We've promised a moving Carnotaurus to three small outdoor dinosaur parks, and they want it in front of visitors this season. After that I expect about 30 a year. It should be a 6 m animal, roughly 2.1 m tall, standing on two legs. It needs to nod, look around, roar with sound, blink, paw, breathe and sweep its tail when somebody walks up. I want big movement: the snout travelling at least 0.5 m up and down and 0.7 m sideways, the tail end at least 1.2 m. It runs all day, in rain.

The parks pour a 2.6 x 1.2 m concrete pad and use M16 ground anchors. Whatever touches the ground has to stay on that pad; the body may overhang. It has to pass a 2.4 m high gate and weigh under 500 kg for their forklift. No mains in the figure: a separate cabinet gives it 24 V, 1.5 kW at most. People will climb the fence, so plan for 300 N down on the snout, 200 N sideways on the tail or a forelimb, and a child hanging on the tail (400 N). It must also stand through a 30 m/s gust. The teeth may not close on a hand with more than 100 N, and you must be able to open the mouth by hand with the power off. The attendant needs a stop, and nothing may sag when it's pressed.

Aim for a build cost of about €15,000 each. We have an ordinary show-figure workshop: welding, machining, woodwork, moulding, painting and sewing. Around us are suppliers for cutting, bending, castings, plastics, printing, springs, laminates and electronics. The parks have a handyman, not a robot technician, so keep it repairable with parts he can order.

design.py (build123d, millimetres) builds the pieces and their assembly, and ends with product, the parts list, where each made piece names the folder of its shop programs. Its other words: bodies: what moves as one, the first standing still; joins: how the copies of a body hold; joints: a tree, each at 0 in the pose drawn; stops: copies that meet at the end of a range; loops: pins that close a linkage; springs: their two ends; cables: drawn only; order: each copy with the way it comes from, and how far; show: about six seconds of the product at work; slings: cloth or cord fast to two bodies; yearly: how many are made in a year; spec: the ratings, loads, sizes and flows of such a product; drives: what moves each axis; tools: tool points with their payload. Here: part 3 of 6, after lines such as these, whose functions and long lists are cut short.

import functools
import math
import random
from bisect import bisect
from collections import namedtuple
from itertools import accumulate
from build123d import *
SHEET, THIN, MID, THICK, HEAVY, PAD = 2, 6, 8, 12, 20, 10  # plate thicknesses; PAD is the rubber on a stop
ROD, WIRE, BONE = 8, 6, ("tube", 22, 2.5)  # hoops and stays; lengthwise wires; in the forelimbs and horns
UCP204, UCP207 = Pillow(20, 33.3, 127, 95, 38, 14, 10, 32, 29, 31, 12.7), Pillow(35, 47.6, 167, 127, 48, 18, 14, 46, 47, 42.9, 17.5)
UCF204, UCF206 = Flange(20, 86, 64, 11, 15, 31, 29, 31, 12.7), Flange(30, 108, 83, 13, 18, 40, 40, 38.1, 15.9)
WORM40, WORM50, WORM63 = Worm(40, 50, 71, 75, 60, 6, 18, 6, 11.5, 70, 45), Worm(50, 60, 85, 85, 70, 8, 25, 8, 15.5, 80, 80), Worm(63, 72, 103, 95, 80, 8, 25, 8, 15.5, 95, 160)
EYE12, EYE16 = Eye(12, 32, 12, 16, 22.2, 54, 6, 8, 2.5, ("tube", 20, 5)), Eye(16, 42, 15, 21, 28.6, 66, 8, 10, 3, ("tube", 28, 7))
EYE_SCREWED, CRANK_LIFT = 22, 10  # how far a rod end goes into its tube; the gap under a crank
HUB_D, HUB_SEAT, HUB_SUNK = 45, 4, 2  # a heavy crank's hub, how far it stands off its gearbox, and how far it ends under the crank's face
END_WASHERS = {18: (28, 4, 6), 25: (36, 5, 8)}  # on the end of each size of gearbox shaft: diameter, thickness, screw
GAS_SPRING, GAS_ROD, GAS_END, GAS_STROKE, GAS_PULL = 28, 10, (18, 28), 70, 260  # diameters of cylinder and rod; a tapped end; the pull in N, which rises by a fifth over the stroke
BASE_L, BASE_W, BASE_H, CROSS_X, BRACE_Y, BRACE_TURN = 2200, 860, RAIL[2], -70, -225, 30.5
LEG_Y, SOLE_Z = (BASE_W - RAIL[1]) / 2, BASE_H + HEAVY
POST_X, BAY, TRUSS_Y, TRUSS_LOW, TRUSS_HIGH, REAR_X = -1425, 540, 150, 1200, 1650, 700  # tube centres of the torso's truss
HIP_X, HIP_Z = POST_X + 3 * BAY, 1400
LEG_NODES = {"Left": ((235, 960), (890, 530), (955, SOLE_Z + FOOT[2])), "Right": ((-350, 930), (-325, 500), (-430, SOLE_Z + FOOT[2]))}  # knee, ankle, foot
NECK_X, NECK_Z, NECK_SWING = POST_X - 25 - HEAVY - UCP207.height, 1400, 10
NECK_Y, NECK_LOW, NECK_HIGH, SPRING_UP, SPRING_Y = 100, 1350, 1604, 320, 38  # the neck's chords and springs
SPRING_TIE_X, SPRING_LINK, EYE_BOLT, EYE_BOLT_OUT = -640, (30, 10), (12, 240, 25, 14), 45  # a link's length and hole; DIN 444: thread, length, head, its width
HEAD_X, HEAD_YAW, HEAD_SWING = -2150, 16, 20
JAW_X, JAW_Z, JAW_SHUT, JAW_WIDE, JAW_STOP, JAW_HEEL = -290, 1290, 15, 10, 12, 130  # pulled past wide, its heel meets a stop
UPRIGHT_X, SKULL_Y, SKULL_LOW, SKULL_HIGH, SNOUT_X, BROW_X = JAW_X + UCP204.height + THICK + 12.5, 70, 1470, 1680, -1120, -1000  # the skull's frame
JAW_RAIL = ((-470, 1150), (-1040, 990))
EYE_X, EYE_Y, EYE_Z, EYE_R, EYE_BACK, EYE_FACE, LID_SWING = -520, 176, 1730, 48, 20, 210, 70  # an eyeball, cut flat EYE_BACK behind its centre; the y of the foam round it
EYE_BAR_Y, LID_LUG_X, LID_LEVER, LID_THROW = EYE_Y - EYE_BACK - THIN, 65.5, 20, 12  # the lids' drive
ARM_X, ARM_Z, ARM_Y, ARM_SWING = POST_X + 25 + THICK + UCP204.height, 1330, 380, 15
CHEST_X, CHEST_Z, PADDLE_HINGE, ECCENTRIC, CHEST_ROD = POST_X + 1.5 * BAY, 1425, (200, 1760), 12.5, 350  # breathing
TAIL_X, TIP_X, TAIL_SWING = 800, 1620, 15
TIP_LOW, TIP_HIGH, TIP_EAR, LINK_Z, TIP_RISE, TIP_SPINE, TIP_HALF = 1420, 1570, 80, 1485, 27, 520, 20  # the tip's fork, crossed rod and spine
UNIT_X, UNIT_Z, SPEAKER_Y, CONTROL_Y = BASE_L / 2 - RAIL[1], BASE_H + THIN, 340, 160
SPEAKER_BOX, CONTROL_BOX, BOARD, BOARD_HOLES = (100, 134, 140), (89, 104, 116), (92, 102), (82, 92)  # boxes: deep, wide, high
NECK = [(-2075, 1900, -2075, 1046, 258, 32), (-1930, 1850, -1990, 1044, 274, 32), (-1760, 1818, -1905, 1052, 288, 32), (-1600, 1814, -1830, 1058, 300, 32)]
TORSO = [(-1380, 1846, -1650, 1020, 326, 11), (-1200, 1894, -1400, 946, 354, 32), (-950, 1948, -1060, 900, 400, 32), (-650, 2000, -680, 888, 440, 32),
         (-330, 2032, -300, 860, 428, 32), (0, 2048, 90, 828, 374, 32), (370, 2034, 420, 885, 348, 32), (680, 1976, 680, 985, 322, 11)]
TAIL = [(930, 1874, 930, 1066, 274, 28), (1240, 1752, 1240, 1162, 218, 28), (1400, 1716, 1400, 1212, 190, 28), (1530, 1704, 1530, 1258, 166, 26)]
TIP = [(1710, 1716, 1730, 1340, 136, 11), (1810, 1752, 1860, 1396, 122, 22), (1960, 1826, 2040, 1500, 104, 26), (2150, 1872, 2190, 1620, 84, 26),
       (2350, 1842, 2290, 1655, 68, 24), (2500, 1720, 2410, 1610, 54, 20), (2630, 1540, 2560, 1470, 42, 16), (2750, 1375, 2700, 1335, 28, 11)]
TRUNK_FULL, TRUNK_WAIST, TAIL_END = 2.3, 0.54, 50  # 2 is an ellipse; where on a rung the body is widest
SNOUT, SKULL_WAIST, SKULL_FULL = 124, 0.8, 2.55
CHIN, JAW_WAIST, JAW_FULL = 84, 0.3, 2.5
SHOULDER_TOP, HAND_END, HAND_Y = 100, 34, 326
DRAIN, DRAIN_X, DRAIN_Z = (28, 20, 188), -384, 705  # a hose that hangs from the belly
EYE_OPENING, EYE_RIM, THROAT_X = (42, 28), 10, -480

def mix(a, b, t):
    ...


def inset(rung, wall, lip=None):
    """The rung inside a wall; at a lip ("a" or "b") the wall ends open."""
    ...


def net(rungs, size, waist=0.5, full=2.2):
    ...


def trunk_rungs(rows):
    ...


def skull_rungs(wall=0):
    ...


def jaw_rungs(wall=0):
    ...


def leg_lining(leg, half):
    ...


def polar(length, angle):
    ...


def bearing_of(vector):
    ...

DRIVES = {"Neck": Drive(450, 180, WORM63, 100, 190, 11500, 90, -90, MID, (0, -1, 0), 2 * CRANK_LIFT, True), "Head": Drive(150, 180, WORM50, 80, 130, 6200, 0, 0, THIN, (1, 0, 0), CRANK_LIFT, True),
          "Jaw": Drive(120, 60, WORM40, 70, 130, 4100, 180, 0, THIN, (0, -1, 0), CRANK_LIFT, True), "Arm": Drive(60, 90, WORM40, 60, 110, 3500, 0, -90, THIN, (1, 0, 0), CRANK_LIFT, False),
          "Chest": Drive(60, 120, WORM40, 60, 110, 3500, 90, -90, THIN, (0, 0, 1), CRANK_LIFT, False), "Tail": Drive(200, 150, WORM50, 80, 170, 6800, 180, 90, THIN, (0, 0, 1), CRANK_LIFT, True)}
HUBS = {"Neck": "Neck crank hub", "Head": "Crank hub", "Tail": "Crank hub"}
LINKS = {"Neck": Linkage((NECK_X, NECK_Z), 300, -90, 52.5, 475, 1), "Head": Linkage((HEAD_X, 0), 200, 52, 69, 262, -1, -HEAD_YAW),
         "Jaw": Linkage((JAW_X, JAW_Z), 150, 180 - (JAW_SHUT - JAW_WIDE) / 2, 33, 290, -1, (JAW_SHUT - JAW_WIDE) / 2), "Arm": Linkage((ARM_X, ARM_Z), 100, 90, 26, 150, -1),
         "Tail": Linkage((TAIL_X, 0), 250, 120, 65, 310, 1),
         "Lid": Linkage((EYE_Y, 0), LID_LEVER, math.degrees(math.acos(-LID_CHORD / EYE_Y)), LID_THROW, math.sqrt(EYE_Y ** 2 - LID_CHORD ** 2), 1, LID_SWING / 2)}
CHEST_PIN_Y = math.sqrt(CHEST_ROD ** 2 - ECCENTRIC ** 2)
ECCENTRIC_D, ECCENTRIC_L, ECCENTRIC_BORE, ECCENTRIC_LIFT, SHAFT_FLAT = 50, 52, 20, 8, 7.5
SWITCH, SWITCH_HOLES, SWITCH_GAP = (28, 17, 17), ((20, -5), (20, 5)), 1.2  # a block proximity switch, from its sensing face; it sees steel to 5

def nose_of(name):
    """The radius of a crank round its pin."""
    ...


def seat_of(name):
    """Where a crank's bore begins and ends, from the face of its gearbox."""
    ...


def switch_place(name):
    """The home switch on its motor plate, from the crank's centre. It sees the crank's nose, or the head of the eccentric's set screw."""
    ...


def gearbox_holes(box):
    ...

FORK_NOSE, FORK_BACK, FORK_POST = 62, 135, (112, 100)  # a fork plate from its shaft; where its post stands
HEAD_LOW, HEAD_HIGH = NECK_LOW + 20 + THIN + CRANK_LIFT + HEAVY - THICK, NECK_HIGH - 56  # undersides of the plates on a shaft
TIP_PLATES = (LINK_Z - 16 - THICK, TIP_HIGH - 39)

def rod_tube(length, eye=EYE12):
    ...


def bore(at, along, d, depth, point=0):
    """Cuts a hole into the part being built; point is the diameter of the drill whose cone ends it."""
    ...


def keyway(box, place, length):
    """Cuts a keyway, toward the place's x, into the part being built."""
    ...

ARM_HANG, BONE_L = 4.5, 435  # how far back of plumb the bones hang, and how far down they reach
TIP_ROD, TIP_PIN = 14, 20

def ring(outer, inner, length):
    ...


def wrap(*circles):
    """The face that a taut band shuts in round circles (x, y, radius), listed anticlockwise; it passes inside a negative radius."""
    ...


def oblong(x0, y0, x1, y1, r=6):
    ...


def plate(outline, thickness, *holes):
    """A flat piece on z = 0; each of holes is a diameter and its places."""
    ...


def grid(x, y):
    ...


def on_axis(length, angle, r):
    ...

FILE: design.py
def make_spring_link():
    """On the neck's spring pin; a spring hooks into it."""
    return plate(wrap((0, 0, 14), (SPRING_LINK[0], 0, 12)), MID, (16.3, (0, 0)), (SPRING_LINK[1], (SPRING_LINK[0], 0)))


def make_neck_cheek():
    """Joins the neck's chords to its shaft, and rises as the mast for the springs."""
    low, high = NECK_LOW - NECK_Z, NECK_HIGH - NECK_Z
    return plate(wrap((-72, low - 4, 12), (12, low - 4, 12), (0, 0, 38), (0, SPRING_UP, 22), (-90, high + 4, 12), (-76, high - 70, -34), (-76, low + 90, -34)), MID, (40.3, (0, 0)), (16.3, (0, SPRING_UP)))


def make_neck_lever():
    return plate(wrap((0, 0, 38), (LINKS["Neck"].lever, 0, 22)), HEAVY, (40.3, (0, 0)), (16, (LINKS["Neck"].lever, 0)), (30, (80, 0), (135, 0)))


def fork(outline, unit, *holes):
    """A plate for a flange unit, slotted so that the shaft comes in from -x."""
    with BuildPart() as part:
        add(plate(outline, THICK, (10, *grid(unit.bolts, unit.bolts)), *holes))
        with BuildSketch(), Locations((-50, 0)):
            SlotCenterToCenter(100, unit.shaft + 9)
        extrude(amount=THICK, mode=Mode.SUBTRACT)
    return part.part


def make_fork_plate():
    """Two of them carry the head, and two the tail."""
    nose, back, wide = 8 - FORK_NOSE, FORK_BACK - 8, FORK_POST[1] + 16
    return fork(wrap((nose, -50, 8), (40, -78, -20), (FORK_NOSE + 8, -wide, 8), (back, -wide, 8), (back, wide, 8), (FORK_NOSE + 8, wide, 8), (40, 78, -20), (nose, 50, 8)), UCF206, (50, (96, -36), (96, 36)))


def make_tip_fork_plate():
    return fork(wrap((-40, -40, 7), (40, -40, 7), (108, -19, 7), (108, 19, 7), (40, 40, 7), (-40, 40, 7)), UCF204)


def head_plate(*rear):
    """The outline of a plate from the head's shaft forward to the skull's uprights."""
    front, wide = UPRIGHT_X + 12.5, SKULL_Y + 12
    return wrap((front, -wide, 0), (front + 18, -wide, 0), (front + 90, -78, -54), (0, 0, 32), *rear, (front + 90, 78, -54), (front + 18, wide, 0), (front, wide, 0))


def make_head_lever():
    link = LINKS["Head"]
    angle = link.angle + HEAD_YAW
    return plate(head_plate(on_axis(link.lever, angle, 17), (-14, 59, -30)), THICK, (35.3, (0, 0)), (12, polar(link.lever, angle)))


def make_head_stop_plate():
    return plate(head_plate((FORK_POST[0] + 8, 0, 15), (0, 0, 32)), MID, (35.3, (0, 0)))


def make_tail_lever():
    link = LINKS["Tail"]
    return plate(wrap((0, 0, 32), (118, -18, 6), (118, 18, 6), (22, 58, -30), on_axis(link.lever, link.angle, 17)), THICK, (35.3, (0, 0)), (12, polar(link.lever, link.angle)))


def make_tail_stop_plate():
    return plate(wrap((118, -18, 6), (118, 18, 6), (0, 0, 32), (-FORK_POST[0], 0, 30), (0, 0, 32)), MID, (35.3, (0, 0)))


def make_link_lug():
    """Holds the fixed end of the crossed rod abreast of the tail's shaft."""
    x, y = FORK_POST[0] - 20, FORK_POST[1] - TIP_EAR
    return plate(wrap((x, y - 16, 0), (x, y + 16, 0), (0, 0, 17)), THICK, (12, (0, 0)))


def make_tip_lever():
    return plate(wrap((0, 0, 25), (78, -10, 6), (78, 10, 6), (0, TIP_EAR, 17)), THICK, (25.3, (0, 0)), (12, (0, TIP_EAR)))


def make_tip_plate():
    return plate(wrap((0, 0, 25), (78, -10, 6), (78, 10, 6)), THICK, (25.3, (0, 0)))


def make_jaw_lever():
    """The jaw's root: its shaft, its rod's pin, a foot between its two rails, and a heel that meets a pad under the head lever."""
    back, toe = (Vector(mix(*JAW_RAIL, t)) - Vector(JAW_X, JAW_Z) for t in (0.02, 0.22))
    stopped = Vector(JAW_HEEL, HEAD_LOW - PAD - 14 - JAW_Z)
    outline = wrap((-10, 58, -32), (-LINKS["Jaw"].lever, 0, 18), (toe.X, toe.Y, 10), (back.X, back.Y, 10), on_axis(stopped.length, bearing_of(stopped) - JAW_STOP, 14))
    return plate(outline, THICK, (25.3, (0, 0)), (12, (-LINKS["Jaw"].lever, 0)), (84, (-168, -76)))


def make_eye_plate():
    """Carries an eye, and the lug of its lid."""
    return plate(wrap((0, 0, EYE_R - 4), (LID_LUG_X + THICK - 4, -6, 4), (LID_LUG_X + THICK - 4, 6, 4)), THIN)


def make_lid_lug():
    """Takes the two bushes of a lid's shaft."""
    return plate(wrap((-9, -EYE_BACK, 0), (9, -EYE_BACK, 0), (0, 0, 11)), THICK, (10, (0, 0)))


PADDLE_LUG, PADDLE_BUSH = 16, (12, 18, 12, 24, 3)  # a lug's thickness; ISO 2795 bush: bore, outside, length, flange and its thickness


def make_paddle_lug():
    y, z = PADDLE_HINGE[0] - TRUSS_Y, PADDLE_HINGE[1] - TRUSS_HIGH - 25
    return plate(wrap((-y - 20, -z, 0), (20 - y, -z, 0), (0, 0, 17)), PADDLE_LUG, (10, (0, 0)))


SLATS = ((353, 1690), (381, 1590), (395, 1490), (396, 1390), (389, 1290))  # just inside the foam of the rib cage
GLUED_SLAT = SLATS.index(max(SLATS))  # where the ribs are widest


def make_paddle_arm():
    """Hangs from its hinge inside the ribs; the slats lie in its notches."""
    slats, pin = [(y - PADDLE_HINGE[0], z - PADDLE_HINGE[1]) for y, z in SLATS], (CHEST_PIN_Y - PADDLE_HINGE[0], CHEST_Z - PADDLE_HINGE[1])
    edge = [(y, z, 0) for y, z in slats[::-1]]
    outline = wrap((0, 0, 17), (48, -128, -100), (90, -250, -82), (*pin, 17), (edge[0][0] - 30, edge[0][1] + 70, -16), (edge[0][0] - 12, edge[0][1] - 14, 9), *edge, (84, -30, 20))
    return plate(outline, THICK, (PADDLE_BUSH[1], (0, 0)), (12, pin), (ROD + 0.2, *slats))


def motor_plate(name, outline):
    """Origin under the crank's centre: a pilot for the gearbox's spigot, its four screws, and two for the home switch."""
    box, switch = DRIVES[name].box, switch_place(name)
    return plate(outline, DRIVES[name].plate, (box.spigot + 0.5, (0, 0)), (box.screw + 1, *gearbox_holes(box)), (3, *((switch * Pos(*hole)).position for hole in SWITCH_HOLES)))


def make_switch_block():
    """Lifts a home switch level with its crank."""
    return plate(oblong(0, -SWITCH[1] / 2 - 3, SWITCH[0], SWITCH[1] / 2 + 3, 2), CRANK_LIFT, (3.4, *SWITCH_HOLES))


NECK_TIE_X = -1190


def make_neck_motor_plate():
    """The gearbox's shaft is lowered through its slot."""
    centre = LINKS["Neck"].centre
    front, back, top = NECK_TIE_X - 25 - centre.X, POST_X + BAY + 25 - centre.X, TRUSS_LOW - 25 - centre.Y
    with BuildPart() as part:
        add(motor_plate("Neck", wrap((front, top, 0), (front, top - 24, 0), (0, -84, 26), (back, top - 24, 0), (back, top, 0))))
        Box(WORM63.shaft + 11, top, MID, align=(Align.CENTER, Align.MIN, Align.MIN), mode=Mode.SUBTRACT)
    return part.part


def make_head_motor_plate():
    centre = LINKS["Head"].centre
    return motor_plate("Head", oblong(-56, -NECK_Y - centre.Y, 120, NECK_Y - centre.Y))


def make_tail_motor_plate():
    centre = LINKS["Tail"].centre
    return motor_plate("Tail", oblong(-60, -TRUSS_Y - centre.Y, 60, TRUSS_Y + 20 - centre.Y))


def make_jaw_motor_plate():
    centre = LINKS["Jaw"].centre
    return motor_plate("Jaw", oblong(-50, SKULL_LOW + 12.5 - centre.Y, 86, SKULL_HIGH - 12.5 - centre.Y, 3))


def make_arm_motor_plate():
    centre = LINKS["Arm"].centre
    return motor_plate("Arm", oblong(-44, TRUSS_LOW + 25 - centre.Y, 44, TRUSS_HIGH - 25 - centre.Y, 3))


def make_chest_motor_plate():
    low = TRUSS_LOW + 25 - CHEST_Z
    return motor_plate("Chest", wrap((-90, low, 0), (90, low, 0), (0, 0, 52)))


LID_MOTOR_HOLES = [polar(15.5, 45 + 90 * k) for k in range(4)]


def make_lid_motor_plate():
    """Stands across both brow rails."""
    low, wide = SKULL_HIGH + 12.5 - EYE_Z, SKULL_Y + 8
    outline = wrap((-wide, low, 0), (wide, low, 0), (wide, low + 10, 0), (0, 36, 16), (-wide, low + 10, 0))
    return plate(outline, THIN, (12.3, (0, 0)), (3.4, *LID_MOTOR_HOLES), (3, *((switch_place("Lid") * Pos(*hole)).position for hole in SWITCH_HOLES)))


JUNCTION_X, JUNCTION, JUNCTION_HOLES = -110, (200, 150, 90), (230, 110)


def make_junction_rail():
    return plate(oblong(-15, -TRUSS_Y, 15, TRUSS_Y), THIN, (6, (0, -JUNCTION_HOLES[1] / 2), (0, JUNCTION_HOLES[1] / 2)))


def crank(name):
    """Its pin lies toward -x. A heavy crank is welded on a long hub, a light one keyed straight to its shaft; an end screw clamps either to the shaft's shoulder."""
    box, throw = DRIVES[name].box, LINKS[name].throw
    hole, boss = (HUB_D + 0.3, HUB_D / 2 + 13) if name in HUBS else (box.shaft, box.key_top + 9.5)
    with BuildPart() as part:
        add(plate(wrap((0, 0, boss), (-throw, 0, nose_of(name))), HEAVY, (hole, (0, 0)), (16 if name == "Neck" else 12, (-throw, 0))))
        if name not in HUBS:
            keyway(box, Plane.XY, HEAVY)
    return part.part


def make_neck_crank():
    return crank("Neck")


def make_head_crank():
    return crank("Head")


def make_jaw_crank():
    return crank("Jaw")


def make_arm_crank():
    return crank("Arm")


def make_tail_crank():
    return crank("Tail")


def make_arm_lever():
    with BuildPart() as lever:
        add(plate(wrap((0, 0, 20), (LINKS["Arm"].lever, 0, 16)), HEAVY, (20.05, (0, 0)), (12, (LINKS["Arm"].lever, 0))))
        bore((0, -20, HEAVY / 2), (0, 1, 0), 6, 40)
    return lever.part


def small_lever(length, shaft):
    with BuildPart() as lever:
        add(plate(wrap((0, 0, 8), (-length, 0, nose_of("Lid"))), THIN, (shaft, (0, 0)), (3, (-length, 0))))
        bore((0, 0, THIN / 2), (0, 1, 0), 3, 9)
    return lever.part


def make_lid_crank():
    return small_lever(LINKS["Lid"].throw, 6)


def make_lid_lever():
    return small_lever(LINKS["Lid"].lever, 6.05)


def make_lid_link():
    return plate(wrap((0, 0, 5.5), (LINKS["Lid"].rod, 0, 5.5)), 3, (4.05, (0, 0), (LINKS["Lid"].rod, 0)))


# ================================================================ the speaker and the controller
def make_unit_shelf():
    return plate(oblong(0, CONTROL_Y - CONTROL_BOX[1] / 2 - 8, SPEAKER_BOX[0] + 10, BASE_W / 2 - 18), THIN)


HOOD_HOLES = {"Speaker hood": ((1, 24, 54, 56),), "Control hood": ((-1, 24, 34, 56), (1, 25.5, 22, 88), (1, 16.5, 54, 88))}  # wall, diameter, x, z
SENSOR_AT, SENSOR_HOLE = (18, 30), 10.5


def hood(box, holes):
    """A roof and two walls, folded from one sheet; it stands on z = 0 and runs along x."""
    deep, wide, high = box
    with BuildPart() as part:
        with BuildSketch(Plane.YZ), Locations((0, 0)):
            RectangleRounded(wide, 2 * high, 2 * SHEET)
            RectangleRounded(wide - 2 * SHEET, 2 * (high - SHEET), SHEET, mode=Mode.SUBTRACT)
            split(bisect_by=Plane.ZX)
        extrude(amount=deep)
        for wall, d, x, z in holes:
            bore((x, 0, z), (0, -wall, 0), d, wide)
    return part.part


def make_speaker_hood():
    return hood(SPEAKER_BOX, HOOD_HOLES["Speaker hood"])


def make_control_hood():
    with BuildPart() as part:
        add(hood(CONTROL_BOX, HOOD_HOLES["Control hood"]))
        bore((*SENSOR_AT, CONTROL_BOX[2]), (0, 0, -1), SENSOR_HOLE, SHEET)
    return part.part


SPEAKER_D, SPEAKER_Z, STOP_AT, INLET_AT = 116, 72, (-28, 112), (6, 52)
SPEAKER_SCREWS = [Vector(0, SPEAKER_Z) + polar(SPEAKER_D / 2 + 8, 45 + 90 * k) for k in range(4)]


def box_end(box):
    return oblong(-box[1] / 2, 0, box[1] / 2, box[2], 3)


TAPPED_END, WINDOW, GASKET, WINDOW_PILLAR = 5, 4, 4, 80  # thicknesses; the pillars leave the gasket 2.6


def make_speaker_baffle():
    return plate(box_end(SPEAKER_BOX), TAPPED_END, (SPEAKER_D - 16, (0, SPEAKER_Z)), (4, *SPEAKER_SCREWS))


def make_speaker_back():
    """Takes the stop button and the 24 V inlet"""
    return plate(box_end(SPEAKER_BOX), 3, (22.5, STOP_AT), (36.5, INLET_AT))


BOARD_PLUGS = {"supply": (-37, 32), "stop": (-37, 20), "sensor": (-25, 43), "speaker": (-27, -41), "relays": (18, 41), "switches": (16, -41)}
BOARD_SCREWS = [(y, CONTROL_BOX[2] / 2 + z) for y, z in grid(*BOARD_HOLES)]


def make_control_back():
    return plate(box_end(CONTROL_BOX), TAPPED_END, (3, *BOARD_SCREWS))


def window_outline(inside=0):
    """About the board's middle, over the edges of the hood and the shelf."""
    return oblong(inside - CONTROL_BOX[1] / 2 - 1, inside - CONTROL_BOX[2] / 2 - THIN, CONTROL_BOX[1] / 2 + 1 - inside, CONTROL_BOX[2] / 2 + 1 - inside, 3)


def make_control_window():
    """Clear; it keeps the rain off the board"""
    return plate(window_outline(), WINDOW, (3.4, *grid(*BOARD_HOLES)))


def make_window_gasket():
    return plate(window_outline() - window_outline(7), GASKET)


def make_control_board():
    return plate(oblong(-BOARD[0] / 2, -BOARD[1] / 2, BOARD[0] / 2, BOARD[1] / 2, 2), 1.6, (3.2, *grid(*BOARD_HOLES)))


# ================================================================ eyes
LID_GAP, LID_WALL, LID_SPAN, LID_HUB, INSERT = 1, 2.5, 80, 14, (4, 3, 6)
LID_SCREW_X = EYE_R + LID_GAP + LID_HUB / 2 + 1


def make_eye():
    """A hollow ball that looks along +z, with an upright slit for its pupil."""
    with BuildPart() as eye:
        Sphere(EYE_R)
        Sphere(EYE_R - 10, mode=Mode.SUBTRACT)
        split(bisect_by=Plane.XY.offset(-EYE_BACK))
        with BuildSketch(Plane.XY.offset(EYE_R - 7)):
            Polygon((0, -22), (4, -8), (4, 8), (0, 22), (-4, 8), (-4, -8), align=None)
        extrude(amount=10, mode=Mode.SUBTRACT)
    return eye.part


def make_eyelid():
    """A gore of a ball's shell, which rolls down over the eye about x; its hub is at the rear pole, and its middle faces +y."""
    with BuildPart() as lid:
        with BuildSketch(Plane.XY.rotated((-LID_SPAN / 2, 0, 0))):
            Circle(EYE_R + LID_GAP + LID_WALL)
            Circle(EYE_R + LID_GAP, mode=Mode.SUBTRACT)
            Polygon((-2 * EYE_R, 42), (0, 5), (2 * EYE_R, 5), (0, 2 * EYE_R), align=None, mode=Mode.INTERSECT)  # its front edge is cut square to the shell
        revolve(axis=Axis.X, revolution_arc=LID_SPAN)
        with Locations(Plane.YZ.offset(EYE_R + LID_GAP)):
            Cylinder(10, LID_HUB, align=(Align.CENTER, Align.CENTER, Align.MIN))
        bore((EYE_R, 0, 0), (1, 0, 0), 6.2, 2 * LID_HUB)
        bore((LID_SCREW_X, 0, 0), (0, 1, 0), 3.4, 10)
        bore((LID_SCREW_X, 10, 0), (0, -1, 0), INSERT[0], INSERT[2])  # for a heat-set insert
    return lid.part


# ================================================================ the cage of bent rod
def bends_of(points, radii):
    """For each corner of a line of points: where its bend starts, its middle and its end, its angle and its radius."""
    bends = []
    for a, b, c, r in zip(points, points[1:], points[2:], radii):
        u, v = (b - a).normalized(), (c - b).normalized()
        half = math.radians(u.get_angle(v)) / 2
        bends.append((b - u * r * math.tan(half), b + (v - u).normalized() * r * (1 / math.cos(half) - 1), b + v * r * math.tan(half), 2 * math.degrees(half), r))
    return bends


def bent(d, points, radii, wall=0):
    """Rod or tube along a line of points, bent at each corner."""
    with BuildPart() as rod:
        with BuildLine() as line:
            at = points[0]
            for start, middle, end, *_ in bends_of(points, radii):
                Line(at, start)
                ThreePointArc(start, middle, end)
                at = end
            Line(at, points[-1])
        with BuildSketch(Plane(points[0], z_dir=points[1] - points[0])):
            Circle(d / 2)
            if wall:
                Circle(d / 2 - wall, mode=Mode.SUBTRACT)
        sweep(path=line.wire())
    return rod.part


# Where the hoops of each length stand, and the ways, from straight up, that their sides face; the sides on which lengthwise wires lie.
ROUND, SMALL = (0, 35, 65, 90, 115, 145, 180), (0, 55, 90, 125, 180)
CAGES = {"Torso": ((-1180, -905, -305, -70, 88, 345, 595), ROUND, (0, 35, 145, 180)), "Neck": ((-2050, -1900, -1765), ROUND, (0, 35, 115, 180)),
         "Skull": ((-1040, -860, -680, -275), (0, 35, 65, 90, 180), (0, 35)), "Jaw": ((-940, -800, -660, -550, -300), (0, 90, 125, 180), (90, 180)),
         "Tail": ((960, 1120, 1280, 1440), ROUND, (0, 90, 180)), "Tip": ((1760, 1880, 2000, 2110), SMALL, (0, 180))}
HOOP_IN, TACK = 5, 0.04  # from the foam to a hoop's centre line; how far crossing rods settle into each other as they are welded


@functools.cache
def lining_net(part):
    if part in ("Skull", "Jaw"):
        return net(skull_rungs(1), (60, 61), SKULL_WAIST, SKULL_FULL) if part == "Skull" else net(jaw_rungs(1), (60, 61), JAW_WAIST, JAW_FULL)
    return net([inset(rung, row[-1]) for rows in [{"Torso": TORSO, "Neck": NECK + TORSO[:1], "Tail": TAIL, "Tip": TIP}[part]] for rung, row in zip(trunk_rungs(rows), rows)], (60, 61), TRUNK_WAIST, TRUNK_FULL)

@functools.cache
def hoop_sides(part, x):
    """The straight sides of half a hoop, from the top down: the way each faces, and the point (y, z) where it touches the foam."""
    section_at = [Vector(mix(p, q, (x - p[0]) / (q[0] - p[0]))[1:]) for column in zip(*lining_net(part)) for p, q in zip(column, column[1:]) if p[0] <= x < q[0]]
    if part == "Skull":  # shut straight across, under the snout rails
        section_at = [p for p in section_at if p.Y > SKULL_LOW + 30] + [Vector(0, SKULL_LOW - 12.5 - ROD / 2 - HOOP_IN)]
    if part == "Jaw":  # shut straight across, under the floor of the mouth
        top = max(p.Y for p in section_at) - 16
        section_at = [Vector(0, top)] + [p for p in section_at if p.Y < top - 26]
    sides = []
    for angle in CAGES[part][1]:
        out = polar(1, 90 - angle)
        touch = max(section_at, key=out.dot) - out * HOOP_IN
        flat = part == "Skull" and angle == 180 or part == "Jaw" and angle == 0
        sides.append((out, Vector(0, (section_at[-1 if angle else 0] - out * HOOP_IN).Y) if flat else Vector(round(touch.X) * (0 < angle < 180), round(touch.Y))))
    return sides


def hoop_corners(part, x):
    """(corner, radius) of half a hoop; each bend is as wide as leaves a straight at the touching points."""
    corners, sides = [], hoop_sides(part, x)
    for (n, p), (m, q) in zip(sides, sides[1:]):
        corner = p + Vector(n.Y, -n.X) * (m.dot(q - p) / m.dot(Vector(n.Y, -n.X)))
        room = min((corner - p).length, (corner - q).length) - ROD - 1
        corners.append((corner, 16 if n.get_angle(m) > 80 else max(5 * int(room / math.tan(math.radians(n.get_angle(m)) / 2) / 5), 12)))
    return corners


def hoop(part, x):
    """In the plane x = 0; its ends meet under the belly, where the keel wire is welded across them."""
    corners, bottom = hoop_corners(part, x), hoop_sides(part, x)[-1][1].Y
    half = [Vector(0, c.X, c.Y) for c, _ in corners]
    if part == "Jaw" and x > THROAT_X:  # open at the top, where the jaw's shaft and the skull's uprights come down
        half[0] -= (0, 0, 40)
        return ROD, [*(Vector(0, -p.Y, p.Z) for p in half), *half[::-1]], [r for _, r in corners[1:] + corners[:0:-1]]
    points = [Vector(0, -0.25, bottom), *(Vector(0, -p.Y, p.Z) for p in half[::-1]), *half, Vector(0, 0.25, bottom)]
    return ROD, points, [r for _, r in corners[::-1] + corners]


def hoop_width(part, x, z):
    """The half width of a hoop's centre line at a height."""
    _, points, radii = hoop(part, x)
    line = [arc @ (k / 8) for start, middle, end, *_ in bends_of(points, radii) if middle.Y > 0 for arc in [Edge.make_three_point_arc(start, middle, end)] for k in range(9)]
    return next(mix([p.Y], [q.Y], (z - p.Z) / (q.Z - p.Z))[0] for p, q in zip(line, line[1:]) if p.Z >= z > q.Z)


def wire(part, angle, side=1):
    """A lengthwise wire. It lies straight across the outside of each hoop, and bends just behind it."""
    stations, angles, _ = CAGES[part]
    out = polar(1, 90 - angle)
    out, hoops = Vector(0, side * out.X, out.Y), [Vector(x, side * touch.X, touch.Y) for x in stations for touch in [hoop_sides(part, x)[angles.index(angle)][1]]]
    over = lambda hoop_at, a, b: hoop_at + out * ((ROD + WIRE) / 2 - TACK) * math.hypot(1, out.dot(b - a) / (b - a).X)
    first, second = (over(at, *hoops[:2]) for at in hoops[:2])
    points = [first - (second - first).normalized() * 20, second + (second - first).normalized() * 20]
    for at in hoops[2:]:
        crossing = over(at, points[-1], over(at, points[-1], over(at, points[-1], at)))
        points.append(crossing + (crossing - points[-1]).normalized() * 20)
    return WIRE, points, [24] * (len(points) - 2)


def wire_name(part, angle, side):
    row = {0: "spine", 35: "back", 65: "upper", 90: "side", 115: "lower", 145: "belly", 180: "keel"}[angle]
    return f"{part} {row} wire" if angle in (0, 180) else f"{'Left' if side < 0 else 'Right'} {part.lower()} {row} wire"


def wires_of(part):
    return [(angle, side) for angle in CAGES[part][2] for side in ((1,) if angle in (0, 180) else (-1, 1))]


# A leg's hoops lie square to its posts: which post, and how far down it. Those on the thigh post are open ribs, since the thigh's foam lies on the torso.
LEG_HOOPS = {"Left": ((0, 0.25), (0, 0.7), (1, 0.45), (1, 0.7), (2, 0.25), (2, 0.65)), "Right": ((0, 0.3), (0, 0.7), (1, 0.35), (1, 0.8), (2, 0.65))}
RIB_SIDES, HOOP_SIDES, LEG_STAYS = (-44, -22, 0, 22, 44), (-180, -135, -90, -45, 0, 45, 90, 135, 180), (-50, 50)  # the ways, from straight out, that sides face and stays run


def leg_frame(side, post, share):
    """On a post's centre line; y points away from the figure, and z along the post."""
    a, b = (Vector(x, LEG_Y if side == "Right" else -LEG_Y, z) for x, z in ((HIP_X, HIP_Z), *LEG_NODES[side])[post:post + 2])
    return Plane(a + (b - a) * share, x_dir=Vector(0, a.Y, 0).cross(b - a), z_dir=b - a)


@functools.cache
def leg_hoop(side, post, share):
    """In the plane z = 0 of its frame, with each side against the foam; a closed one's ends meet on the inside of the leg."""
    frame, sides = leg_frame(side, post, share), []
    (x0, _, z0), (nx, _, nz) = frame.origin, frame.z_dir
    columns = [[(x, y if side == "Right" else -y, z, (x - x0) * nx + (z - z0) * nz) for x, y, z in column]
               for half in ((1, -1) if post else (1,)) for column in list(zip(*leg_lining(side, half)))[slice(None) if post else slice(1, -1)]]
    crossings = [[frame.to_local_coords(Vector(mix(p, q, p[3] / (p[3] - q[3]))[:3])) for p, q in zip(column, column[1:]) if p[3] * q[3] < 0] for column in columns]
    section_at = [min(cuts, key=abs) for cuts in crossings if cuts]
    for angle in HOOP_SIDES if post else RIB_SIDES:
        out = polar(1, 90 - angle)
        sides.append((out, max(section_at, key=out.dot) - out * (WIRE / 2 + 2)))
    corners = [p + Vector(n.Y, -n.X) * (m.dot(q - p) / m.dot(Vector(n.Y, -n.X))) for (n, p), (m, q) in zip(sides, sides[1:])]
    ends = [(corners[0] + corners[-1]) / 2 + (way * 0.25, 0) for way in (-1, 1)] if post else [corners[k] + Vector(sides[k][0].Y, -sides[k][0].X) * way * 40 for k, way in ((0, -1), (-1, 1))]
    points = [Vector(round(p.X, 2), round(p.Y, 2)) for p in (ends[0], *corners, ends[1])]
    rooms = [min((b - a).length, (c - b).length) / 2 - WIRE for a, b, c in zip(points, points[1:], points[2:])]
    return WIRE, points, [max(5 * int(room / math.tan(math.radians(sides[0][0].get_angle(sides[1][0])) / 2) / 5), 12) for room in rooms]


def hoop_crossing(hoop_line, start, way):
    """How far it is from a point inside a hoop to the hoop's centre line."""
    _, points, radii = hoop_line
    line = [points[0], *(Edge.make_three_point_arc(*bend[:3]) @ (k / 8) for bend in bends_of(points, radii) for k in range(9)), points[-1]]
    offs = [(p - start).cross(way).Z for p in line]
    return max((p + (q - p) * (a / (a - b)) - start).dot(way) for p, q, a, b in zip(line, line[1:], offs, offs[1:]) if a * b < 0)


def line_of(*points):
    return [Vector(p) for p in points]


TIP_ROOT = Pos(TIP_X + 80, 0, (TIP_PLATES[0] + THICK + TIP_PLATES[1]) / 2) * Rot(0, -TIP_RISE, 0)
PADDLE_X = (WORM40.width + THIN) / 2 + ECCENTRIC_LIFT + ECCENTRIC_L + 2 * EYE12.spacer + EYE12.ball  # the inner faces of a paddle's arms
RODS = {"Paddle slat": (ROD, line_of((-235, -14, 0), (-PADDLE_X - 30, 0, 0), (PADDLE_X + 30, 0, 0), (235, -8, 0)), [60, 60]),
        "Arm bone": (BONE[1], line_of((0, 0, -20), (0, 0, -170), (0, HAND_Y + 15 - ARM_Y, -320), (0, HAND_Y + 15 - ARM_Y, -BONE_L)), [70] * 2, BONE[2]),
        "Tip rod": (TIP_ROD, line_of((TIP_ROOT * Pos(TIP_SPINE + 4, 0, 0)).position, (TIP_ROOT * Pos(TIP_SPINE + 92, 0, 0)).position, (2400, 0, 1725), (2595, 0, 1505), (2742, 0, 1335)), [60, 120, 200])}
RODS |= {f"{part} hoop {k + 1}": hoop(part, x) for part in CAGES for k, x in enumerate(CAGES[part][0])}
RODS |= {wire_name(part, angle, side): wire(part, angle, side) for part in CAGES for angle, side in wires_of(part)}
RODS |= {f"{side} leg hoop {k + 1}": leg_hoop(side, *station) for side in LEG_HOOPS for k, station in enumerate(LEG_HOOPS[side])}


def make_tip_rod():
    with BuildPart() as rod:
        add(bent(*RODS["Tip rod"]))
        bore((TIP_ROOT * Pos(TIP_SPINE + TIP_PIN, -TIP_ROD / 2, 0)).position, (0, 1, 0), 6, TIP_ROD)
    return rod.part


def make_paddle_slat():
    return bent(*RODS["Paddle slat"])


def make_arm_bone():
    return bent(*RODS["Arm bone"])


def make_torso_hoop_1():
    return bent(*RODS["Torso hoop 1"])


def make_torso_hoop_2():
    return bent(*RODS["Torso hoop 2"])


def make_torso_hoop_3():
    return bent(*RODS["Torso hoop 3"])


def make_torso_hoop_4():
    return bent(*RODS["Torso hoop 4"])


def make_torso_hoop_5():
    return bent(*RODS["Torso hoop 5"])


def make_torso_hoop_6():
    return bent(*RODS["Torso hoop 6"])


def make_torso_hoop_7():
    return bent(*RODS["Torso hoop 7"])


def make_neck_hoop_1():
    return bent(*RODS["Neck hoop 1"])


def make_neck_hoop_2():
    return bent(*RODS["Neck hoop 2"])


def make_neck_hoop_3():
    return bent(*RODS["Neck hoop 3"])


def make_skull_hoop_1():
    return bent(*RODS["Skull hoop 1"])


def make_skull_hoop_2():
    return bent(*RODS["Skull hoop 2"])


def make_skull_hoop_3():
    return bent(*RODS["Skull hoop 3"])


def make_skull_hoop_4():
    return bent(*RODS["Skull hoop 4"])


def make_jaw_hoop_1():
    return bent(*RODS["Jaw hoop 1"])


def make_jaw_hoop_2():
    return bent(*RODS["Jaw hoop 2"])


def make_jaw_hoop_3():
    return bent(*RODS["Jaw hoop 3"])


def make_jaw_hoop_4():
    return bent(*RODS["Jaw hoop 4"])


def make_jaw_hoop_5():
    return bent(*RODS["Jaw hoop 5"])


def make_tail_hoop_1():
    return bent(*RODS["Tail hoop 1"])


def make_tail_hoop_2():
    return bent(*RODS["Tail hoop 2"])


def make_tail_hoop_3():
    return bent(*RODS["Tail hoop 3"])


def make_tail_hoop_4():
    return bent(*RODS["Tail hoop 4"])


def make_tip_hoop_1():
    return bent(*RODS["Tip hoop 1"])


def make_tip_hoop_2():
    return bent(*RODS["Tip hoop 2"])


def make_tip_hoop_3():
    return bent(*RODS["Tip hoop 3"])


def make_tip_hoop_4():
    return bent(*RODS["Tip hoop 4"])


def make_left_leg_hoop_1():
    return bent(*RODS["Left leg hoop 1"])


def make_left_leg_hoop_2():
    return bent(*RODS["Left leg hoop 2"])


def make_left_leg_hoop_3():
    return bent(*RODS["Left leg hoop 3"])


def make_left_leg_hoop_4():
    return bent(*RODS["Left leg hoop 4"])


def make_left_leg_hoop_5():
    return bent(*RODS["Left leg hoop 5"])


def make_left_leg_hoop_6():
    return bent(*RODS["Left leg hoop 6"])


def make_right_leg_hoop_1():
    return bent(*RODS["Right leg hoop 1"])


def make_right_leg_hoop_2():
    return bent(*RODS["Right leg hoop 2"])


def make_right_leg_hoop_3():
    return bent(*RODS["Right leg hoop 3"])


def make_right_leg_hoop_4():
    return bent(*RODS["Right leg hoop 4"])


def make_right_leg_hoop_5():
    return bent(*RODS["Right leg hoop 5"])


def make_torso_spine_wire():
    return bent(*RODS["Torso spine wire"])


def make_left_torso_back_wire():
    return bent(*RODS["Left torso back wire"])


def make_right_torso_back_wire():
    return bent(*RODS["Right torso back wire"])


def make_left_torso_belly_wire():
    return bent(*RODS["Left torso belly wire"])


def make_right_torso_belly_wire():
    return bent(*RODS["Right torso belly wire"])


def make_torso_keel_wire():
    return bent(*RODS["Torso keel wire"])


def make_neck_spine_wire():
    return bent(*RODS["Neck spine wire"])


def make_left_neck_back_wire():
    return bent(*RODS["Left neck back wire"])


def make_right_neck_back_wire():
    return bent(*RODS["Right neck back wire"])


def make_left_neck_lower_wire():
    return bent(*RODS["Left neck lower wire"])


def make_right_neck_lower_wire():
    return bent(*RODS["Right neck lower wire"])


def make_neck_keel_wire():
    return bent(*RODS["Neck keel wire"])


def make_skull_spine_wire():
    return bent(*RODS["Skull spine wire"])


def make_left_skull_back_wire():
    return bent(*RODS["Left skull back wire"])


def make_right_skull_back_wire():
    return bent(*RODS["Right skull back wire"])


def make_left_jaw_side_wire():
    return bent(*RODS["Left jaw side wire"])


def make_right_jaw_side_wire():
    return bent(*RODS["Right jaw side wire"])


def make_jaw_keel_wire():
    return bent(*RODS["Jaw keel wire"])


def make_tail_spine_wire():
    return bent(*RODS["Tail spine wire"])


def make_left_tail_side_wire():
    return bent(*RODS["Left tail side wire"])


def make_right_tail_side_wire():
    return bent(*RODS["Right tail side wire"])


def make_tail_keel_wire():
    return bent(*RODS["Tail keel wire"])


def make_tip_spine_wire():
    return bent(*RODS["Tip spine wire"])


def make_tip_keel_wire():
    return bent(*RODS["Tip keel wire"])


HOOK_PLAY = 3.2, 4.2  # from the wall of the hole to the middle of the hook's wire, in the link and in the wider eye bolt
SPRING_ENDS = NECK_X + SPRING_LINK[0] + SPRING_LINK[1] / 2 - HOOK_PLAY[0], SPRING_TIE_X + 25 - EYE_BOLT_OUT - EYE_BOLT[0] / 2 + HOOK_PLAY[1]
SPRING = {"wire": 5.5, "outer": 42, "active_coils": 76, "free_length": 572, "fitted_length": round(SPRING_ENDS[1] - SPRING_ENDS[0], 1), "ends": "hooks"}


def make_neck_spring():
    """Two of them pull 1,270 N above the neck's pivot, and carry about two thirds of the weight of head and neck. With the neck raised each is hooked in almost slack,
    and then drawn up by the nut of its eye bolt."""
    return ring(SPRING["outer"], SPRING["outer"] - 2 * SPRING["wire"], SPRING["fitted_length"])


# ================================================================ bought parts
BELOW, ABOVE = (Align.CENTER, Align.CENTER, Align.MAX), (Align.CENTER, Align.CENTER, Align.MIN)
HEXAGON = {3: 5.5, 4: 7, 6: 10, 8: 13, 10: 16, 12: 18, 14: 21, 16: 24}  # across a head or a nut
HEX_KEY = {3: 2.5, 4: 3, 6: 5, 8: 6, 10: 8, 12: 10, 16: 14}


def socket(d, top, depth):
    with BuildSketch(Plane.XY.offset(top)) as key:
        RegularPolygon(d / 2, 6, major_radius=False)
    extrude(key.sketch, -depth, mode=Mode.SUBTRACT)


def cap_screw(d, length):
    with BuildPart() as screw:
        Cylinder(d / 2, length, align=BELOW)
        Cylinder(HEXAGON[d] / 2, d, align=ABOVE)
        socket(HEX_KEY[d], d, 0.55 * d)
    return screw.part


def hex_bolt(d, length):
    with BuildPart() as bolt:
        with BuildSketch():
            RegularPolygon(HEXAGON[d] / 2, 6, major_radius=False)
        extrude(amount=0.63 * d)
        Cylinder(d / 2, length, align=BELOW)
    return bolt.part


def set_screw(d, length):
    with BuildPart() as screw:
        Cylinder(d / 2, length, align=BELOW)
        chamfer(screw.edges().sort_by(Axis.Z)[0], 0.1 * d)
        socket(d / 2, 0, 0.4 * d)
    return screw.part


def hex_nut(d, high=0):
    with BuildPart() as nut:
        with BuildSketch():
            RegularPolygon(HEXAGON[d] / 2, 6, major_radius=False)
            Circle(d / 2, mode=Mode.SUBTRACT)
        extrude(amount=high or d / 2)
    return nut.part


def countersunk_screw(d, length):
    """The top of its head lies on z = 0."""
    with BuildPart() as screw:
        Cylinder(d / 2, length, align=BELOW)
        Cone(d / 2, 1.12 * d, 0.62 * d, align=BELOW)
        socket(HEX_KEY[d] - 1, 0, 0.4 * d)
    return screw.part


def end_washer(shaft):
    outer, thick, d = END_WASHERS[shaft]
    with BuildPart() as washer:
        Cylinder(outer / 2, thick, align=ABOVE)
        with Locations((0, 0, thick)):
            CounterSinkHole(d / 2 + 0.3, 1.12 * d, counter_sink_angle=90)
    return washer.part


def make_eye_bolt():
    """Its eye's axis is y, and its shank points to +x."""
    d, length, head, wide = EYE_BOLT
    with BuildPart() as bolt:
        Cylinder(head / 2, wide, rotation=(90, 0, 0))
        with Locations(Plane.YZ):
            Cylinder(d / 2, length, align=ABOVE)
        bore((0, -wide, 0), (0, 1, 0), d, 2 * wide)
    return bolt.part


GAS_LENGTH = rod_tube(LINKS["Jaw"].rod)[1]


def make_gas_spring_cylinder():
    with BuildPart() as cylinder:
        with Locations(Plane.YZ):
            Cylinder(GAS_END[0] / 2, GAS_END[1], align=ABOVE)
            with Locations((0, 0, GAS_END[1])):
                Cylinder(GAS_SPRING / 2, GAS_LENGTH - 2 * GAS_END[1], align=ABOVE)
        bore((0, 0, 0), (1, 0, 0), EYE12.bore, EYE_SCREWED + 3)
        bore((GAS_LENGTH, 0, 0), (-1, 0, 0), GAS_ROD + 0.1, GAS_END[1] + GAS_STROKE + 42)
    return cylinder.part


def make_gas_spring_rod():
    with BuildPart() as rod:
        with Locations(Plane.YZ.offset(GAS_LENGTH)):
            Cylinder(GAS_END[0] / 2, GAS_END[1], align=BELOW)
            Cylinder(GAS_ROD / 2, GAS_END[1] + GAS_STROKE + 40, align=BELOW)
        bore((GAS_LENGTH, 0, 0), (-1, 0, 0), EYE12.bore, EYE_SCREWED + 3)
    return rod.part


def shoulder_screw(d, shoulder, thread, length):
    """The shoulder stands on z = 0."""
    with BuildPart() as screw:
        Cylinder(thread / 2, length, align=BELOW)
        Cylinder(d / 2 - 0.01, shoulder, align=ABOVE)
        with Locations((0, 0, shoulder)):
            Cylinder(0.75 * d, 0.75 * d, align=ABOVE)
        socket(d / 2, shoulder + 0.75 * d, 0.4 * d)
    return screw.part


def flanged_bush(d, outer, length, flange, thick):
    """Sintered bronze; its flange lies on z = 0."""
    with BuildPart() as bush:
        Cylinder(outer / 2 + 0.02, length - thick, align=BELOW)
        Cylinder(flange / 2, thick, align=ABOVE)
        Hole(d / 2 + 0.02)
    return bush.part


def make_thread_insert():
    with BuildPart() as insert:
        Cylinder(INSERT[0] / 2, INSERT[2], align=BELOW)
        Hole(INSERT[1] / 2)
    return insert.part


def make_cross_pin():
    with BuildPart() as pin:
        Cylinder(3.025, 40, align=ABOVE)
        chamfer(pin.edges().filter_by(GeomType.CIRCLE), 0.6)
        Hole(1.8)
        Box(4, 0.6, 40, align=(Align.MIN, Align.CENTER, Align.MIN), mode=Mode.SUBTRACT)
    return pin.part


def hexagon_pillar(length):
    with BuildPart() as pillar:
        with BuildSketch():
            RegularPolygon(2.5, 6, major_radius=False)
        extrude(amount=length)
        Cylinder(1.5, 5, align=BELOW)
        bore((0, 0, length), (0, 0, -1), 3, 7)
    return pillar.part


def pillow_block(unit):
    """The housing with its outer ring; the shaft lies along z, and the foot toward -y."""
    ear = unit.length / 2
    with BuildPart() as block:
        with Locations((0, -unit.height, 0)):
            Box(unit.length, unit.foot, unit.width, align=(Align.CENTER, Align.MIN, Align.CENTER))
        fillet(block.edges().filter_by(Axis.Y), unit.width / 3)
        foot = unit.bolts / 2 - unit.bolt - 3
        extrude(wrap((-foot, -unit.height, 0), (foot, -unit.height, 0), (foot, unit.foot - unit.height, 0), (0, 0, unit.boss - 1), (-foot, unit.foot - unit.height, 0)), unit.inset - 5, both=True)
        Cylinder(unit.boss, 2 * unit.inset - 6)
        with Locations(Plane((0, unit.boss - 1, 0), z_dir=(0, 1, 0))):
            Cylinder(3, 11, align=ABOVE)  # grease nipple
        Hole(unit.ring / 2 + 0.05)
        for x in (-unit.bolts / 2, unit.bolts / 2):
            bore((x, -unit.height, 0), (0, 1, 0), unit.bolt + 1.5, unit.foot)
    return block.part


def flange_unit(unit):
    """The housing with its outer ring, standing on z = 0."""
    with BuildPart() as flange:
        add(plate(oblong(-unit.side / 2, -unit.side / 2, unit.side / 2, unit.side / 2, (unit.side - unit.bolts) / 2), unit.foot, (11.5, *grid(unit.bolts, unit.bolts))))
        Cylinder(unit.boss, unit.centre + unit.inset - 3, align=ABOVE)
        Cylinder(unit.boss - 9, unit.centre - unit.inset + 3, align=ABOVE, mode=Mode.SUBTRACT)
        Hole(unit.ring / 2 + 0.05)
    return flange.part


def collar_z(unit):
    """Where the set screw of an inner ring stands, from the bearing's middle."""
    return unit.long - unit.inset - 4.5


def inner_ring(unit):
    """About the bearing's middle; its collar points to +z."""
    with BuildPart() as inner:
        with Locations((0, 0, -unit.inset)):
            Cylinder(unit.ring / 2, unit.long, align=ABOVE)
        Hole(unit.shaft / 2)
        bore((0, 0, collar_z(unit)), (0, 1, 0), 6, unit.ring)
    return inner.part


def rod_end(eye):
    """Its ball's axis is z, and its threaded shank points to +x."""
    with BuildPart() as end:
        Cylinder(eye.outer / 2, eye.width)
        with Locations(Plane.YZ):
            Cylinder(eye.bore / 2, eye.reach, align=ABOVE)
        Sphere(eye.ball_d / 2 + 0.03, mode=Mode.SUBTRACT)
    return end.part


def rod_end_ball(eye):
    with BuildPart() as ball:
        Sphere(eye.ball_d / 2)
        Box(eye.outer, eye.outer, eye.ball, mode=Mode.INTERSECT)
        Hole(eye.bore / 2 + 0.03)
    return ball.part


SOCKET, PANEL_DEEP = 12, 26  # how far a keyed socket stands out; how far a button or inlet reaches in


def motor_socket(name):
    """The mouth of the socket on a gearmotor's end cap."""
    drive = DRIVES[name]
    reach = SOCKET + (15 if drive.socket[0] else drive.motor_d / 2)
    return Vector(drive.box.flange + drive.motor_l - 7, drive.box.centres, -drive.box.width / 2) + Vector(drive.socket) * reach


def gearmotor(name):
    """A worm gearbox with its motor along +x. It is screwed to its plate by the face z = 0, through which the output comes."""
    drive = DRIVES[name]
    box, worm = drive.box, Plane((0, drive.box.centres, -drive.box.width / 2), z_dir=(1, 0, 0))
    with BuildPart() as case:
        extrude(Pos(0, 0, -6) * oblong(8 - box.half, -box.half, box.half - 8, box.centres + 0.6 * box.half, 8), 12 - box.width, dir=(0, 0, 1))
        Cylinder(box.circle / 2 + box.screw, box.width, align=BELOW)
        Cylinder(box.spigot / 2, 3, align=ABOVE)
        with Locations(worm):
            Cylinder(0.45 * box.half, box.flange, align=ABOVE)
            with Locations((0, 0, box.flange)):
                Box(drive.motor_d, drive.motor_d, 8, align=ABOVE)
                Cylinder(drive.motor_d / 2 - 1, drive.motor_l - 22, align=ABOVE)
                with Locations((0, 0, drive.motor_l - 22)):
                    Cylinder(drive.motor_d / 2, 30, align=ABOVE)
        with Locations(*((0, -box.half, -box.width / 2 + k * 12) for k in (-1, 0, 1))):
            Box(box.half, 12, 7, mode=Mode.SUBTRACT)  # cooling ribs
        with Locations(Plane(motor_socket(name), z_dir=drive.socket)):
            Cylinder(9, SOCKET + 4, align=BELOW)
        Hole(box.shaft / 2 + 4.05)
        for at in gearbox_holes(box):
            bore(at, (0, 0, -1), box.screw, 2 * box.screw + 2)
    return case.part


END_TAP, CLUTCH_NUT = 19, 12


def output(name):
    """The gearbox's output shaft with its key toward +x, a shoulder for the crank and a tapped end; behind the gearbox, the ring nut that sets its clutch."""
    box, (seat, top) = DRIVES[name].box, seat_of(name)
    with BuildPart() as shaft:
        with Locations((0, 0, seat)):
            Cylinder(box.shaft / 2 + 4, seat + box.width + 1, align=BELOW)
            Cylinder(box.shaft / 2 - 0.015, top - seat - 1, align=ABOVE)
        chamfer(shaft.edges().sort_by(Axis.Z)[-1], 0.8)
        with Locations((0, 0, seat)):
            Box(box.key_top, box.key - 0.04, top - seat - 1, align=(Align.MIN, Align.CENTER, Align.MIN))
        bore((0, 0, top - 1), (0, 0, -1), END_WASHERS[box.shaft][2], END_TAP)
        if DRIVES[name].clutch:
            with BuildSketch(Plane.XY.offset(-box.width - 1)):
                Circle(box.shaft)
                with PolarLocations(box.shaft, 4):
                    Rectangle(6, 6, mode=Mode.SUBTRACT)
            extrude(amount=-CLUTCH_NUT)
    return shaft.part


def make_chest_motor_output():
    """Double-ended, with its flats on opposite sides."""
    half = (WORM40.width + THIN) / 2 + ECCENTRIC_LIFT
    with BuildPart() as shaft:
        with Locations((0, 0, (THIN - WORM40.width) / 2)):
            Cylinder(WORM40.shaft / 2 + 4, 2 * half)
            Cylinder(WORM40.shaft / 2 - 0.015, 2 * (half + ECCENTRIC_BORE))
            with Locations(*((side * (SHAFT_FLAT + 2), 0, side * (half + ECCENTRIC_BORE / 2 + 1)) for side in (-1, 1))):
                Box(4, WORM40.shaft, ECCENTRIC_BORE - 1, mode=Mode.SUBTRACT)
    return shaft.part


LID_MOTOR_L, LID_LIFT = 78, 5


def make_lid_motor_case():
    with BuildPart() as case:
        Cylinder(18.5, 26, align=BELOW)
        Cylinder(16.5, LID_MOTOR_L, align=BELOW)
        Cylinder(6, THIN - 1, align=ABOVE)
        bore((0, 0, -12), (0, 0, 1), 6.05, 20)
        for at in LID_MOTOR_HOLES:
            bore(at, (0, 0, -1), 3, 6)
    return case.part


def make_lid_motor_output():
    with BuildPart() as shaft:
        with Locations((0, 0, -11.9)):
            Cylinder(2.985, 11.9 + 2 * THIN + LID_LIFT, align=ABOVE)
        with Locations((2.5, 0, THIN + 2)):
            Box(2, 6, 20, align=(Align.MIN, Align.CENTER, Align.MIN), mode=Mode.SUBTRACT)
    return shaft.part


def make_home_switch():
    with BuildPart() as switch:
        Box(*SWITCH, align=(Align.MIN, Align.CENTER, Align.MIN))
        with Locations((15, 0, 14.5)):
            Box(*SWITCH, align=(Align.MIN, Align.CENTER, Align.MIN), mode=Mode.SUBTRACT)
        with Locations(*SWITCH_HOLES):
            Hole(1.65)
    return switch.part


def make_relay_box():
    """Sealed; a main contactor with a diode across its coil, a fuse and a soft-start driver for each motor, a gland for the feed, and a keyed socket for each other lead."""
    with BuildPart() as box:
        add(plate(oblong(-JUNCTION_HOLES[0] / 2 - 12, -JUNCTION[1] / 2, JUNCTION_HOLES[0] / 2 + 12, JUNCTION[1] / 2), 4, (6.6, *grid(*JUNCTION_HOLES))))
        extrude(oblong(-JUNCTION[0] / 2, -JUNCTION[1] / 2, JUNCTION[0] / 2, JUNCTION[1] / 2, 10), JUNCTION[2], dir=(0, 0, 1))
        with Locations(*((x, y, JUNCTION[2]) for x, y in RELAY_SOCKETS)):
            Cylinder(10, SOCKET, align=ABOVE)
        with Locations((*RELAY_SOCKETS[FEED_ENTRY], JUNCTION[2])):
            Cylinder(16, SOCKET, align=ABOVE)
    return box.part


RELAY_SOCKETS = [(x, y) for x in (-75, -25, 25, 75) for y in (-54, -18, 18, 54)]
FEED_ENTRY, FEED_D, SIGNAL_D = 13, 18, 10  # the feed is rubber cable H07RN-F, 2 x 10 mm2


def make_loudspeaker():
    """Its rim lies on z = 0, and it sounds toward +z."""
    r = SPEAKER_D / 2
    with BuildPart() as speaker:
        with BuildSketch(Plane.XZ):
            with BuildLine():
                line = Polyline((16, -14), (r - 14, 5), (r - 10, 8), (r - 6, 5), (r - 3, 7), (r, 4), (r, 0), (r - 9, 0), (r - 12, -12), (26, -28), (26, -46), (0, -46), (0, -6))
                TangentArc((0, -6), (16, -14), tangent=(1, 0))
            make_face()
        revolve()
        for at in SPEAKER_SCREWS:
            ear = at - Vector(0, SPEAKER_Z)
            add(plate(wrap((ear.X, ear.Y, 6), (0.84 * ear.X, 0.84 * ear.Y, 5.5)), 3, (4.5, ear)))
    return speaker.part


def panel_part(hole, head, high, deep):
    """A button, socket or gland in a panel whose face is z = 0."""
    with BuildPart() as part:
        Cylinder(hole / 2, deep, align=BELOW)
        Cylinder(head / 2, high, align=ABOVE)
        chamfer(part.edges().sort_by(Axis.Z)[-1], 2)
    return part.part


SEAL, SEALED = 1.5, 1.25  # a flat rubber seal, free and squeezed


def panel_nut(d):
    with BuildPart() as nut:
        with BuildSketch():
            RegularPolygon(d / 2 + 3, 6, major_radius=False)
            Circle(d / 2, mode=Mode.SUBTRACT)
        extrude(amount=4)
    return nut.part


def gland(d, cable):
    with BuildPart() as part:
        add(panel_part(d, d + 5, 16, 9))
        Hole(cable / 2 + 0.1)
    return part.part


def make_grommet():
    with BuildPart() as grommet:
        with BuildSketch(Plane.XZ):
            Polygon((9.5, 2), (9.5, -SHEET - 2), (14, -SHEET - 2), (14, -SHEET), (12, -SHEET), (12, 0), (14, 0), (14, 2), align=None)
        revolve()
    return grommet.part


def make_motion_sensor():
    """An infrared sensor on its stalk; it starts the show."""
    with BuildPart() as sensor:
        Cylinder(5, 8, align=BELOW)
        Cylinder(7, 3, align=ABOVE)
        Cylinder(4, 40, align=ABOVE)
        with Locations(Plane((0, 0, 48), z_dir=(1, 0, 0))):
            Cylinder(11, 34)
    return sensor.part


def make_drain_hose():
    return ring(*DRAIN)


def make_foot_bolt():
    return hex_bolt(16, 30)


def make_pin_washer():
    return ring(24, 13, EYE12.washer)


def make_neck_pin_washer():
    return ring(30, 17, EYE16.washer)


def make_bearing_washer():
    return ring(20, 10.5, 2)


def make_bearing_bolt():
    return hex_bolt(10, 25)


def make_neck_bearing_bolt():
    return hex_bolt(14, 35)


def make_gearbox_screw_m6():
    return cap_screw(6, 16)


def make_gearbox_screw_m8():
    return cap_screw(8, 20)


def make_pin_screw():
    return cap_screw(12, 40)


def make_neck_pin_screw():
    return cap_screw(16, 50)


def make_switch_screw():
    return cap_screw(3, 30)


def make_lid_switch_screw():
    return cap_screw(3, 20)


def make_small_screw():
    return cap_screw(3, 10)


def make_speaker_screw():
    return cap_screw(4, 10)


def make_relay_box_screw():
    return cap_screw(6, 10)


def make_bearing_set_screw():
    return set_screw(6, 6)


def make_neck_switch_screw():
    return cap_screw(3, 40)


def make_end_screw_m6():
    return countersunk_screw(6, 16)


def make_end_screw_m8():
    return countersunk_screw(8, 20)


def make_end_washer_m6():
    return end_washer(18)


def make_end_washer_m8():
    return end_washer(25)


def make_eye_bolt_nut():
    return hex_nut(12, 10.8)


def make_eccentric_set_screw():
    return set_screw(8, 25)


def make_small_set_screw():
    return set_screw(3, 6)


def make_jam_nut():
    return hex_nut(12)


def make_neck_jam_nut():
    return hex_nut(16)


def make_paddle_hinge_screw():
    return shoulder_screw(12, 16, 10, 16)


def make_link_screw():
    return shoulder_screw(4, 4, 3, 6)


def make_long_link_screw():
    return shoulder_screw(4, 8, 3, 6)


def make_link_spacer():
    return ring(8, 4.2, 4)


def make_paddle_bush():
    return flanged_bush(*PADDLE_BUSH)


def make_lid_bush():
    return flanged_bush(6, 10, 6, 14, 2)


def make_small_pillow_block_housing():
    return pillow_block(UCP204)


def make_small_pillow_block_ring():
    return inner_ring(UCP204)


def make_large_pillow_block_housing():
    return pillow_block(UCP207)


def make_large_pillow_block_ring():
    return inner_ring(UCP207)


def make_small_flange_unit_housing():
    return flange_unit(UCF204)


def make_small_flange_unit_ring():
    return inner_ring(UCF204)


def make_large_flange_unit_housing():
    return flange_unit(UCF206)


def make_large_flange_unit_ring():
    return inner_ring(UCF206)


def make_rod_end():
    return rod_end(EYE12)


def make_rod_end_ball():
    return rod_end_ball(EYE12)


def make_neck_rod_end():
    return rod_end(EYE16)
